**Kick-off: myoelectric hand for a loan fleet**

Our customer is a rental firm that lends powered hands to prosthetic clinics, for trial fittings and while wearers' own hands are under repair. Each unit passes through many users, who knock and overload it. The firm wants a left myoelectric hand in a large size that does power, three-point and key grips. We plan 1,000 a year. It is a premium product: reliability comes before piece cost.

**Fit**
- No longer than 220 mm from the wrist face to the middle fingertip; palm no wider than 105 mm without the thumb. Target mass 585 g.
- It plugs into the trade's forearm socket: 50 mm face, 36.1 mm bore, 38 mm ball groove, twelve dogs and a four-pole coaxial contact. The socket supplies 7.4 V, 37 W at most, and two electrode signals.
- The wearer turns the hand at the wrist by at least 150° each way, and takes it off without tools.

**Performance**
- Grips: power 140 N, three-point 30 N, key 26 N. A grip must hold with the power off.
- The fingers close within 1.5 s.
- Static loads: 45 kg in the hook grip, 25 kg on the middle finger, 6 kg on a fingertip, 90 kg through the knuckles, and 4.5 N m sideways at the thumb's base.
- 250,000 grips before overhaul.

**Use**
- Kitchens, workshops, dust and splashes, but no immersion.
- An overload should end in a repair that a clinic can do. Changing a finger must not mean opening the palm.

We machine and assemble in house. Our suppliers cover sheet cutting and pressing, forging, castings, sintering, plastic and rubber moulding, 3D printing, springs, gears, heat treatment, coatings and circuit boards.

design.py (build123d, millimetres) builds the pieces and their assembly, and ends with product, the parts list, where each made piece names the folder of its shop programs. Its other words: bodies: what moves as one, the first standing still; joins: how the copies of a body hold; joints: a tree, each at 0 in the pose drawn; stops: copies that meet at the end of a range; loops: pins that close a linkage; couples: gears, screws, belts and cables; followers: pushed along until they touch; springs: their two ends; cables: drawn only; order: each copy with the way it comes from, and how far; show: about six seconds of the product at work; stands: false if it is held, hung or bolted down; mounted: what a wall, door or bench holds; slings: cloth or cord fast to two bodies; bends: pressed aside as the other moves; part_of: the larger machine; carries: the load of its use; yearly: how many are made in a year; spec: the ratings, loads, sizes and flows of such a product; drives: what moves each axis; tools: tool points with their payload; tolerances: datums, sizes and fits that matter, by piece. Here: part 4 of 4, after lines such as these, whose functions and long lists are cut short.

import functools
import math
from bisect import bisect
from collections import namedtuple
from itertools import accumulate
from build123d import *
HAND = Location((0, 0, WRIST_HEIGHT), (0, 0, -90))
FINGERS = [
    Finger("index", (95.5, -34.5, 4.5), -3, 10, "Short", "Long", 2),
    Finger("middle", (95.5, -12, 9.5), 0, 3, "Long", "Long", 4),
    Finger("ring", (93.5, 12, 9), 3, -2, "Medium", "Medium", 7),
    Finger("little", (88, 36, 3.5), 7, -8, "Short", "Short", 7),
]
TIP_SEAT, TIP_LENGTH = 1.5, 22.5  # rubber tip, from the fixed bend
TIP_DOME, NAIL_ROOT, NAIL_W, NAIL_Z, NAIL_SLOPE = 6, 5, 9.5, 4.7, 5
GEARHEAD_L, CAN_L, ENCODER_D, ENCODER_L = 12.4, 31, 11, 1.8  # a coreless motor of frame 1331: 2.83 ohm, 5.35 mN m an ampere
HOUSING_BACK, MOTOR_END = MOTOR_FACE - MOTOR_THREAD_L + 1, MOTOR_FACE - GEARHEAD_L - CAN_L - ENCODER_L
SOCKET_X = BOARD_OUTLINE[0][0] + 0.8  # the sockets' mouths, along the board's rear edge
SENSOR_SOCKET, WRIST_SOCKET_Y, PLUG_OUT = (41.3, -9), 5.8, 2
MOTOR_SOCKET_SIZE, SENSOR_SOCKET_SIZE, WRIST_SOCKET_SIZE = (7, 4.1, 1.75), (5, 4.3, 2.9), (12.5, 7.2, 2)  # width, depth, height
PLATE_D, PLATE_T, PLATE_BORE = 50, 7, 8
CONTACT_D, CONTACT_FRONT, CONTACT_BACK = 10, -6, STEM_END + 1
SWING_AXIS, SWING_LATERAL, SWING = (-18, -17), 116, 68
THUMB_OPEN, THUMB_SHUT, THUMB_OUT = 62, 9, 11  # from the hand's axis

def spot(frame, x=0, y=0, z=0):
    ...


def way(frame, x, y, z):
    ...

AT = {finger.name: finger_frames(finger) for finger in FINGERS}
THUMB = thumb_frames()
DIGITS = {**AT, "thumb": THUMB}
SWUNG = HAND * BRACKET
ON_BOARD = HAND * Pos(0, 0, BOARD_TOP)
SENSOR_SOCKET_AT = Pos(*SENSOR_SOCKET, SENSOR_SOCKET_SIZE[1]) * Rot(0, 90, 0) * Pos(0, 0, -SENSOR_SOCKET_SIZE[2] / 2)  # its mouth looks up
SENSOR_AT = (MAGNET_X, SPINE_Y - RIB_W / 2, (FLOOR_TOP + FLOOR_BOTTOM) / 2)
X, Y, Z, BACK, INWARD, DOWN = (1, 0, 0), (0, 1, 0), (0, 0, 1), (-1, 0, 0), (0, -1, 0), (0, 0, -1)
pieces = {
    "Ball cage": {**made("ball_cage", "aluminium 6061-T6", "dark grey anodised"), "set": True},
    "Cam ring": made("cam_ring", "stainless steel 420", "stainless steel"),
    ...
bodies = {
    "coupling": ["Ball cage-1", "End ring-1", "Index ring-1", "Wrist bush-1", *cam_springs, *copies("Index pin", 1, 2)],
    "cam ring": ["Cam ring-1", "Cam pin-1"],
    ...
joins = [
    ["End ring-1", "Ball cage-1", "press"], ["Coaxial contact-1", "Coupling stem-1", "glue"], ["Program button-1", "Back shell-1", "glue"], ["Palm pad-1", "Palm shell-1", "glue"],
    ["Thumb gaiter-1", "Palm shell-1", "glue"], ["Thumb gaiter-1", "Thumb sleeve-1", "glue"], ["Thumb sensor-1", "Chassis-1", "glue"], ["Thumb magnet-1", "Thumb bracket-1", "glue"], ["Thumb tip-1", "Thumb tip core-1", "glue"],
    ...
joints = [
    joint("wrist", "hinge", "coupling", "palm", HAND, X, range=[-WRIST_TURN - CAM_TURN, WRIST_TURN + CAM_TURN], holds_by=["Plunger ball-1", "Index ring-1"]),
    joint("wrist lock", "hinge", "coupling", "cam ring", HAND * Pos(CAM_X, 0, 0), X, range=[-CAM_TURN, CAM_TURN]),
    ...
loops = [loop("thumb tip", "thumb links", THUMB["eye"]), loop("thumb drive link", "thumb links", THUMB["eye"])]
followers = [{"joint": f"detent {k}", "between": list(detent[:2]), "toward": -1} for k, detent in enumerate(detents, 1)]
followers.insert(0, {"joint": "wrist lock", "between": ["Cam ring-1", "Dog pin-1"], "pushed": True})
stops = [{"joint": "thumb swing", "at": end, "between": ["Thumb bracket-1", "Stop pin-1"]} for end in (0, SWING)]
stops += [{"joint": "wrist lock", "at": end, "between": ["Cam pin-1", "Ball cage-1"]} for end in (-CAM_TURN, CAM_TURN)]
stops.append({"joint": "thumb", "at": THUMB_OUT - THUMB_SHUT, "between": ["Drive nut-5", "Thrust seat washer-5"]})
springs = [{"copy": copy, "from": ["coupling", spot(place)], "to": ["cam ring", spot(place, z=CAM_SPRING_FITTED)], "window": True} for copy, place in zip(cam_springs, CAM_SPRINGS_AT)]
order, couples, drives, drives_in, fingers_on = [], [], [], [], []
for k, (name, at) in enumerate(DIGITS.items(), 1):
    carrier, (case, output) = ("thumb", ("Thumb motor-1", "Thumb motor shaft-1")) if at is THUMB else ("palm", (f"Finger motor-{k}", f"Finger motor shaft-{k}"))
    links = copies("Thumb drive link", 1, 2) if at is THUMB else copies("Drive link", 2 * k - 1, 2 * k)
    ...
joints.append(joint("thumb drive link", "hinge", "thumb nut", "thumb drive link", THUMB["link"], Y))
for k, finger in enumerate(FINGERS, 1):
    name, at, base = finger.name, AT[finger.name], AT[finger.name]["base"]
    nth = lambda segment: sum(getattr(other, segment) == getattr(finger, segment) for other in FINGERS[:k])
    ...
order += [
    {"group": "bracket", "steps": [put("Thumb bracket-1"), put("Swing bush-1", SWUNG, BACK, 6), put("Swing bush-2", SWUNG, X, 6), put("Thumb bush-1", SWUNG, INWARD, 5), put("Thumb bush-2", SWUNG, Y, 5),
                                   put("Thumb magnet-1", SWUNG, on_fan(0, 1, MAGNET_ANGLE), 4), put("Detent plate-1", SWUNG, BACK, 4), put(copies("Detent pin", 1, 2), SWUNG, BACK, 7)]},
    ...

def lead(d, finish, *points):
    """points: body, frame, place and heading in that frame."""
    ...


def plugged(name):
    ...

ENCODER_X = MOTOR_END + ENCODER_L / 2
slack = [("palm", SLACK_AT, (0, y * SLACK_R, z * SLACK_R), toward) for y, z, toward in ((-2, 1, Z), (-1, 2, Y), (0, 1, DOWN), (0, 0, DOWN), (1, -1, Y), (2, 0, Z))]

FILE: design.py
cables = [
    *[lead(0.9, "grey plastic", ("palm", at["drive"], (ENCODER_X, 0, ENCODER_D / 2), Z), plugged(name)) for name, at in AT.items()],
    lead(0.9, "grey plastic", ("thumb", THUMB["drive"], (ENCODER_X, ENCODER_D / 2, 0), (0, 1, -0.4)), ("thumb", THUMB["drive"], (MOTOR_END - 4, 10, -4), BACK), ("thumb bracket", SWUNG, (15, 9, 11), (0, 0.2, -1)),
         ("palm", HAND, (16, -28.5, -10), (0, 0.4, 1)), *slack, plugged("thumb")),
    *[lead(0.6, finish, ("palm", HAND, (SENSOR_AT[0] - 2, SENSOR_AT[1] - 0.8, SENSOR_AT[2] + k), BACK), ("palm", HAND, (16 + k, -7.5 + k / 2, -4), Z), ("palm", HAND, (16, SENSOR_SOCKET[1] + k, 13), Z),
           ("palm", HAND, (30, SENSOR_SOCKET[1] + k, 20.5), X), ("palm", ON_BOARD * SENSOR_SOCKET_AT, (-PLUG_OUT, k, SENSOR_SOCKET_SIZE[2] / 2), X))
      for k, finish in ((-1, "red plastic"), (0, "black plastic"), (1, "white plastic"))],
    *[lead(d, finish, ("palm", HAND, (CONTACT_FRONT, 2, z), X), ("palm", HAND, (PLATE_T, 2, z), X), ("palm", HAND, (12 - z / 2, WRIST_SOCKET_Y + y, 7), (0.3, 0.2, 1)),
           ("palm", ON_BOARD, (SOCKET_X - PLUG_OUT, WRIST_SOCKET_Y + y, WRIST_SOCKET_SIZE[2] / 2), X))
      for d, finish, y, z in ((1.2, "red plastic", 3, -1.7), (1.2, "black plastic", 1, -0.4), (0.8, "blue plastic", -1, 0.8), (0.8, "yellow plastic", -3, 1.8))],
]

proximals = [bodies[f"{name} proximal"][0] for name in AT]
bend = lambda **angles: {finger.name: angles[finger.name] - finger.bent for finger in FINGERS if finger.name in angles}
thumb_at = lambda out: {"thumb": THUMB_OUT - out}

product = {
    "name": "Myoelectric hand", "yearly": 1000, "part_of": "forearm prosthesis", "stands": False,
    "mounted": ["Ball cage-1"],  # the balls lie in the socket's groove, and the teeth between its dogs
    "pieces": pieces, "bodies": bodies, "joins": joins, "joints": joints, "stops": stops, "loops": loops, "couples": couples, "followers": followers, "springs": springs, "drives": drives,
    # The gaiter is bonded in two bands only, 3 wide: round the window and at the cuff's end. Between them it has 50 mm or more, and with the thumb opposed and open it is stretched by 6% at most.
    "slings": [["Thumb gaiter-1", "palm", "thumb"]],
    "bends": [["Thumb gaiter-1", piece] for piece in (*bodies["thumb bracket"], "Thumb plunger ball-1")],  # its heel folds against the bracket
    "cables": cables, "order": order,
    # Before its drive goes in, the thumb knuckle is clamped between its cheeks in a jig that locates all three by their pivot holes and top edges.
    # Both cheek pin holes are drilled and reamed through the set, which is then parted, countersunk and cleaned, and stays together, each cheek on its side.
    "tolerances": {"together": [["Thumb knuckle", "Thumb cheek"]]},
    "tools": [*[{"on": segment, "at": spot(at["proximal"], 28, 0, -11), "payload_kg": 3.6} for segment, at in zip(proximals, AT.values())],  # 140 N in the power grip
              {"on": "Thumb tip-1", "at": spot(THUMB["tip"], 20, 0, -12), "payload_kg": 2.6}],  # 26 N in the key grip
    "carries": [{"on": proximals, "newtons": 440, "way": way(HAND, *X)}],
    "spec": {"grams": 585, "volts": 7.4, "watts": 37, "loads": [
        {"on": "Fingertip-2", "newtons": 60, "way": way(AT["middle"]["tip"], *Z), "at": spot(AT["middle"]["tip"], TIP_LENGTH - TIP_DOME)},  # 6 kg on a fingertip
        {"on": proximals[1], "newtons": 245, "way": way(AT["middle"]["proximal"], *Z), "at": spot(AT["middle"]["proximal"], 22, 0, -11)},  # 25 kg on one finger
        *[{"on": f"Knuckle post-{k}", "newtons": 220, "way": way(HAND, *BACK), "at": spot(at["base"])} for k, at in enumerate(AT.values(), 1)],  # 90 kg through the knuckles
        {"joint": "thumb swing", "newton_metres": 4.5}]},  # 40 N on the side of the open thumb
    "show": [
        {"move": {**bend(index=-10, middle=-10, ring=-10, little=-10), **thumb_at(THUMB_OPEN)}, "seconds": 1.3},
        {"move": {"thumb swing": SWING, "wrist": 90}, "seconds": 1},
        {"move": {**bend(index=33, middle=35.5, ring=78, little=78), **thumb_at(22)}, "seconds": 1.2},  # three-point grip
        {"move": {**bend(index=0, middle=0, ring=0, little=0), **thumb_at(50)}, "seconds": 1},
        {"move": {"thumb swing": 0}, "seconds": 0.6},
        {"move": {**bend(index=60, middle=80, ring=80, little=80), **thumb_at(12)}, "seconds": 1.1},  # key grip
        {"move": {**dict.fromkeys(DIGITS, 0), "wrist": 0}, "seconds": 1},
    ],
}
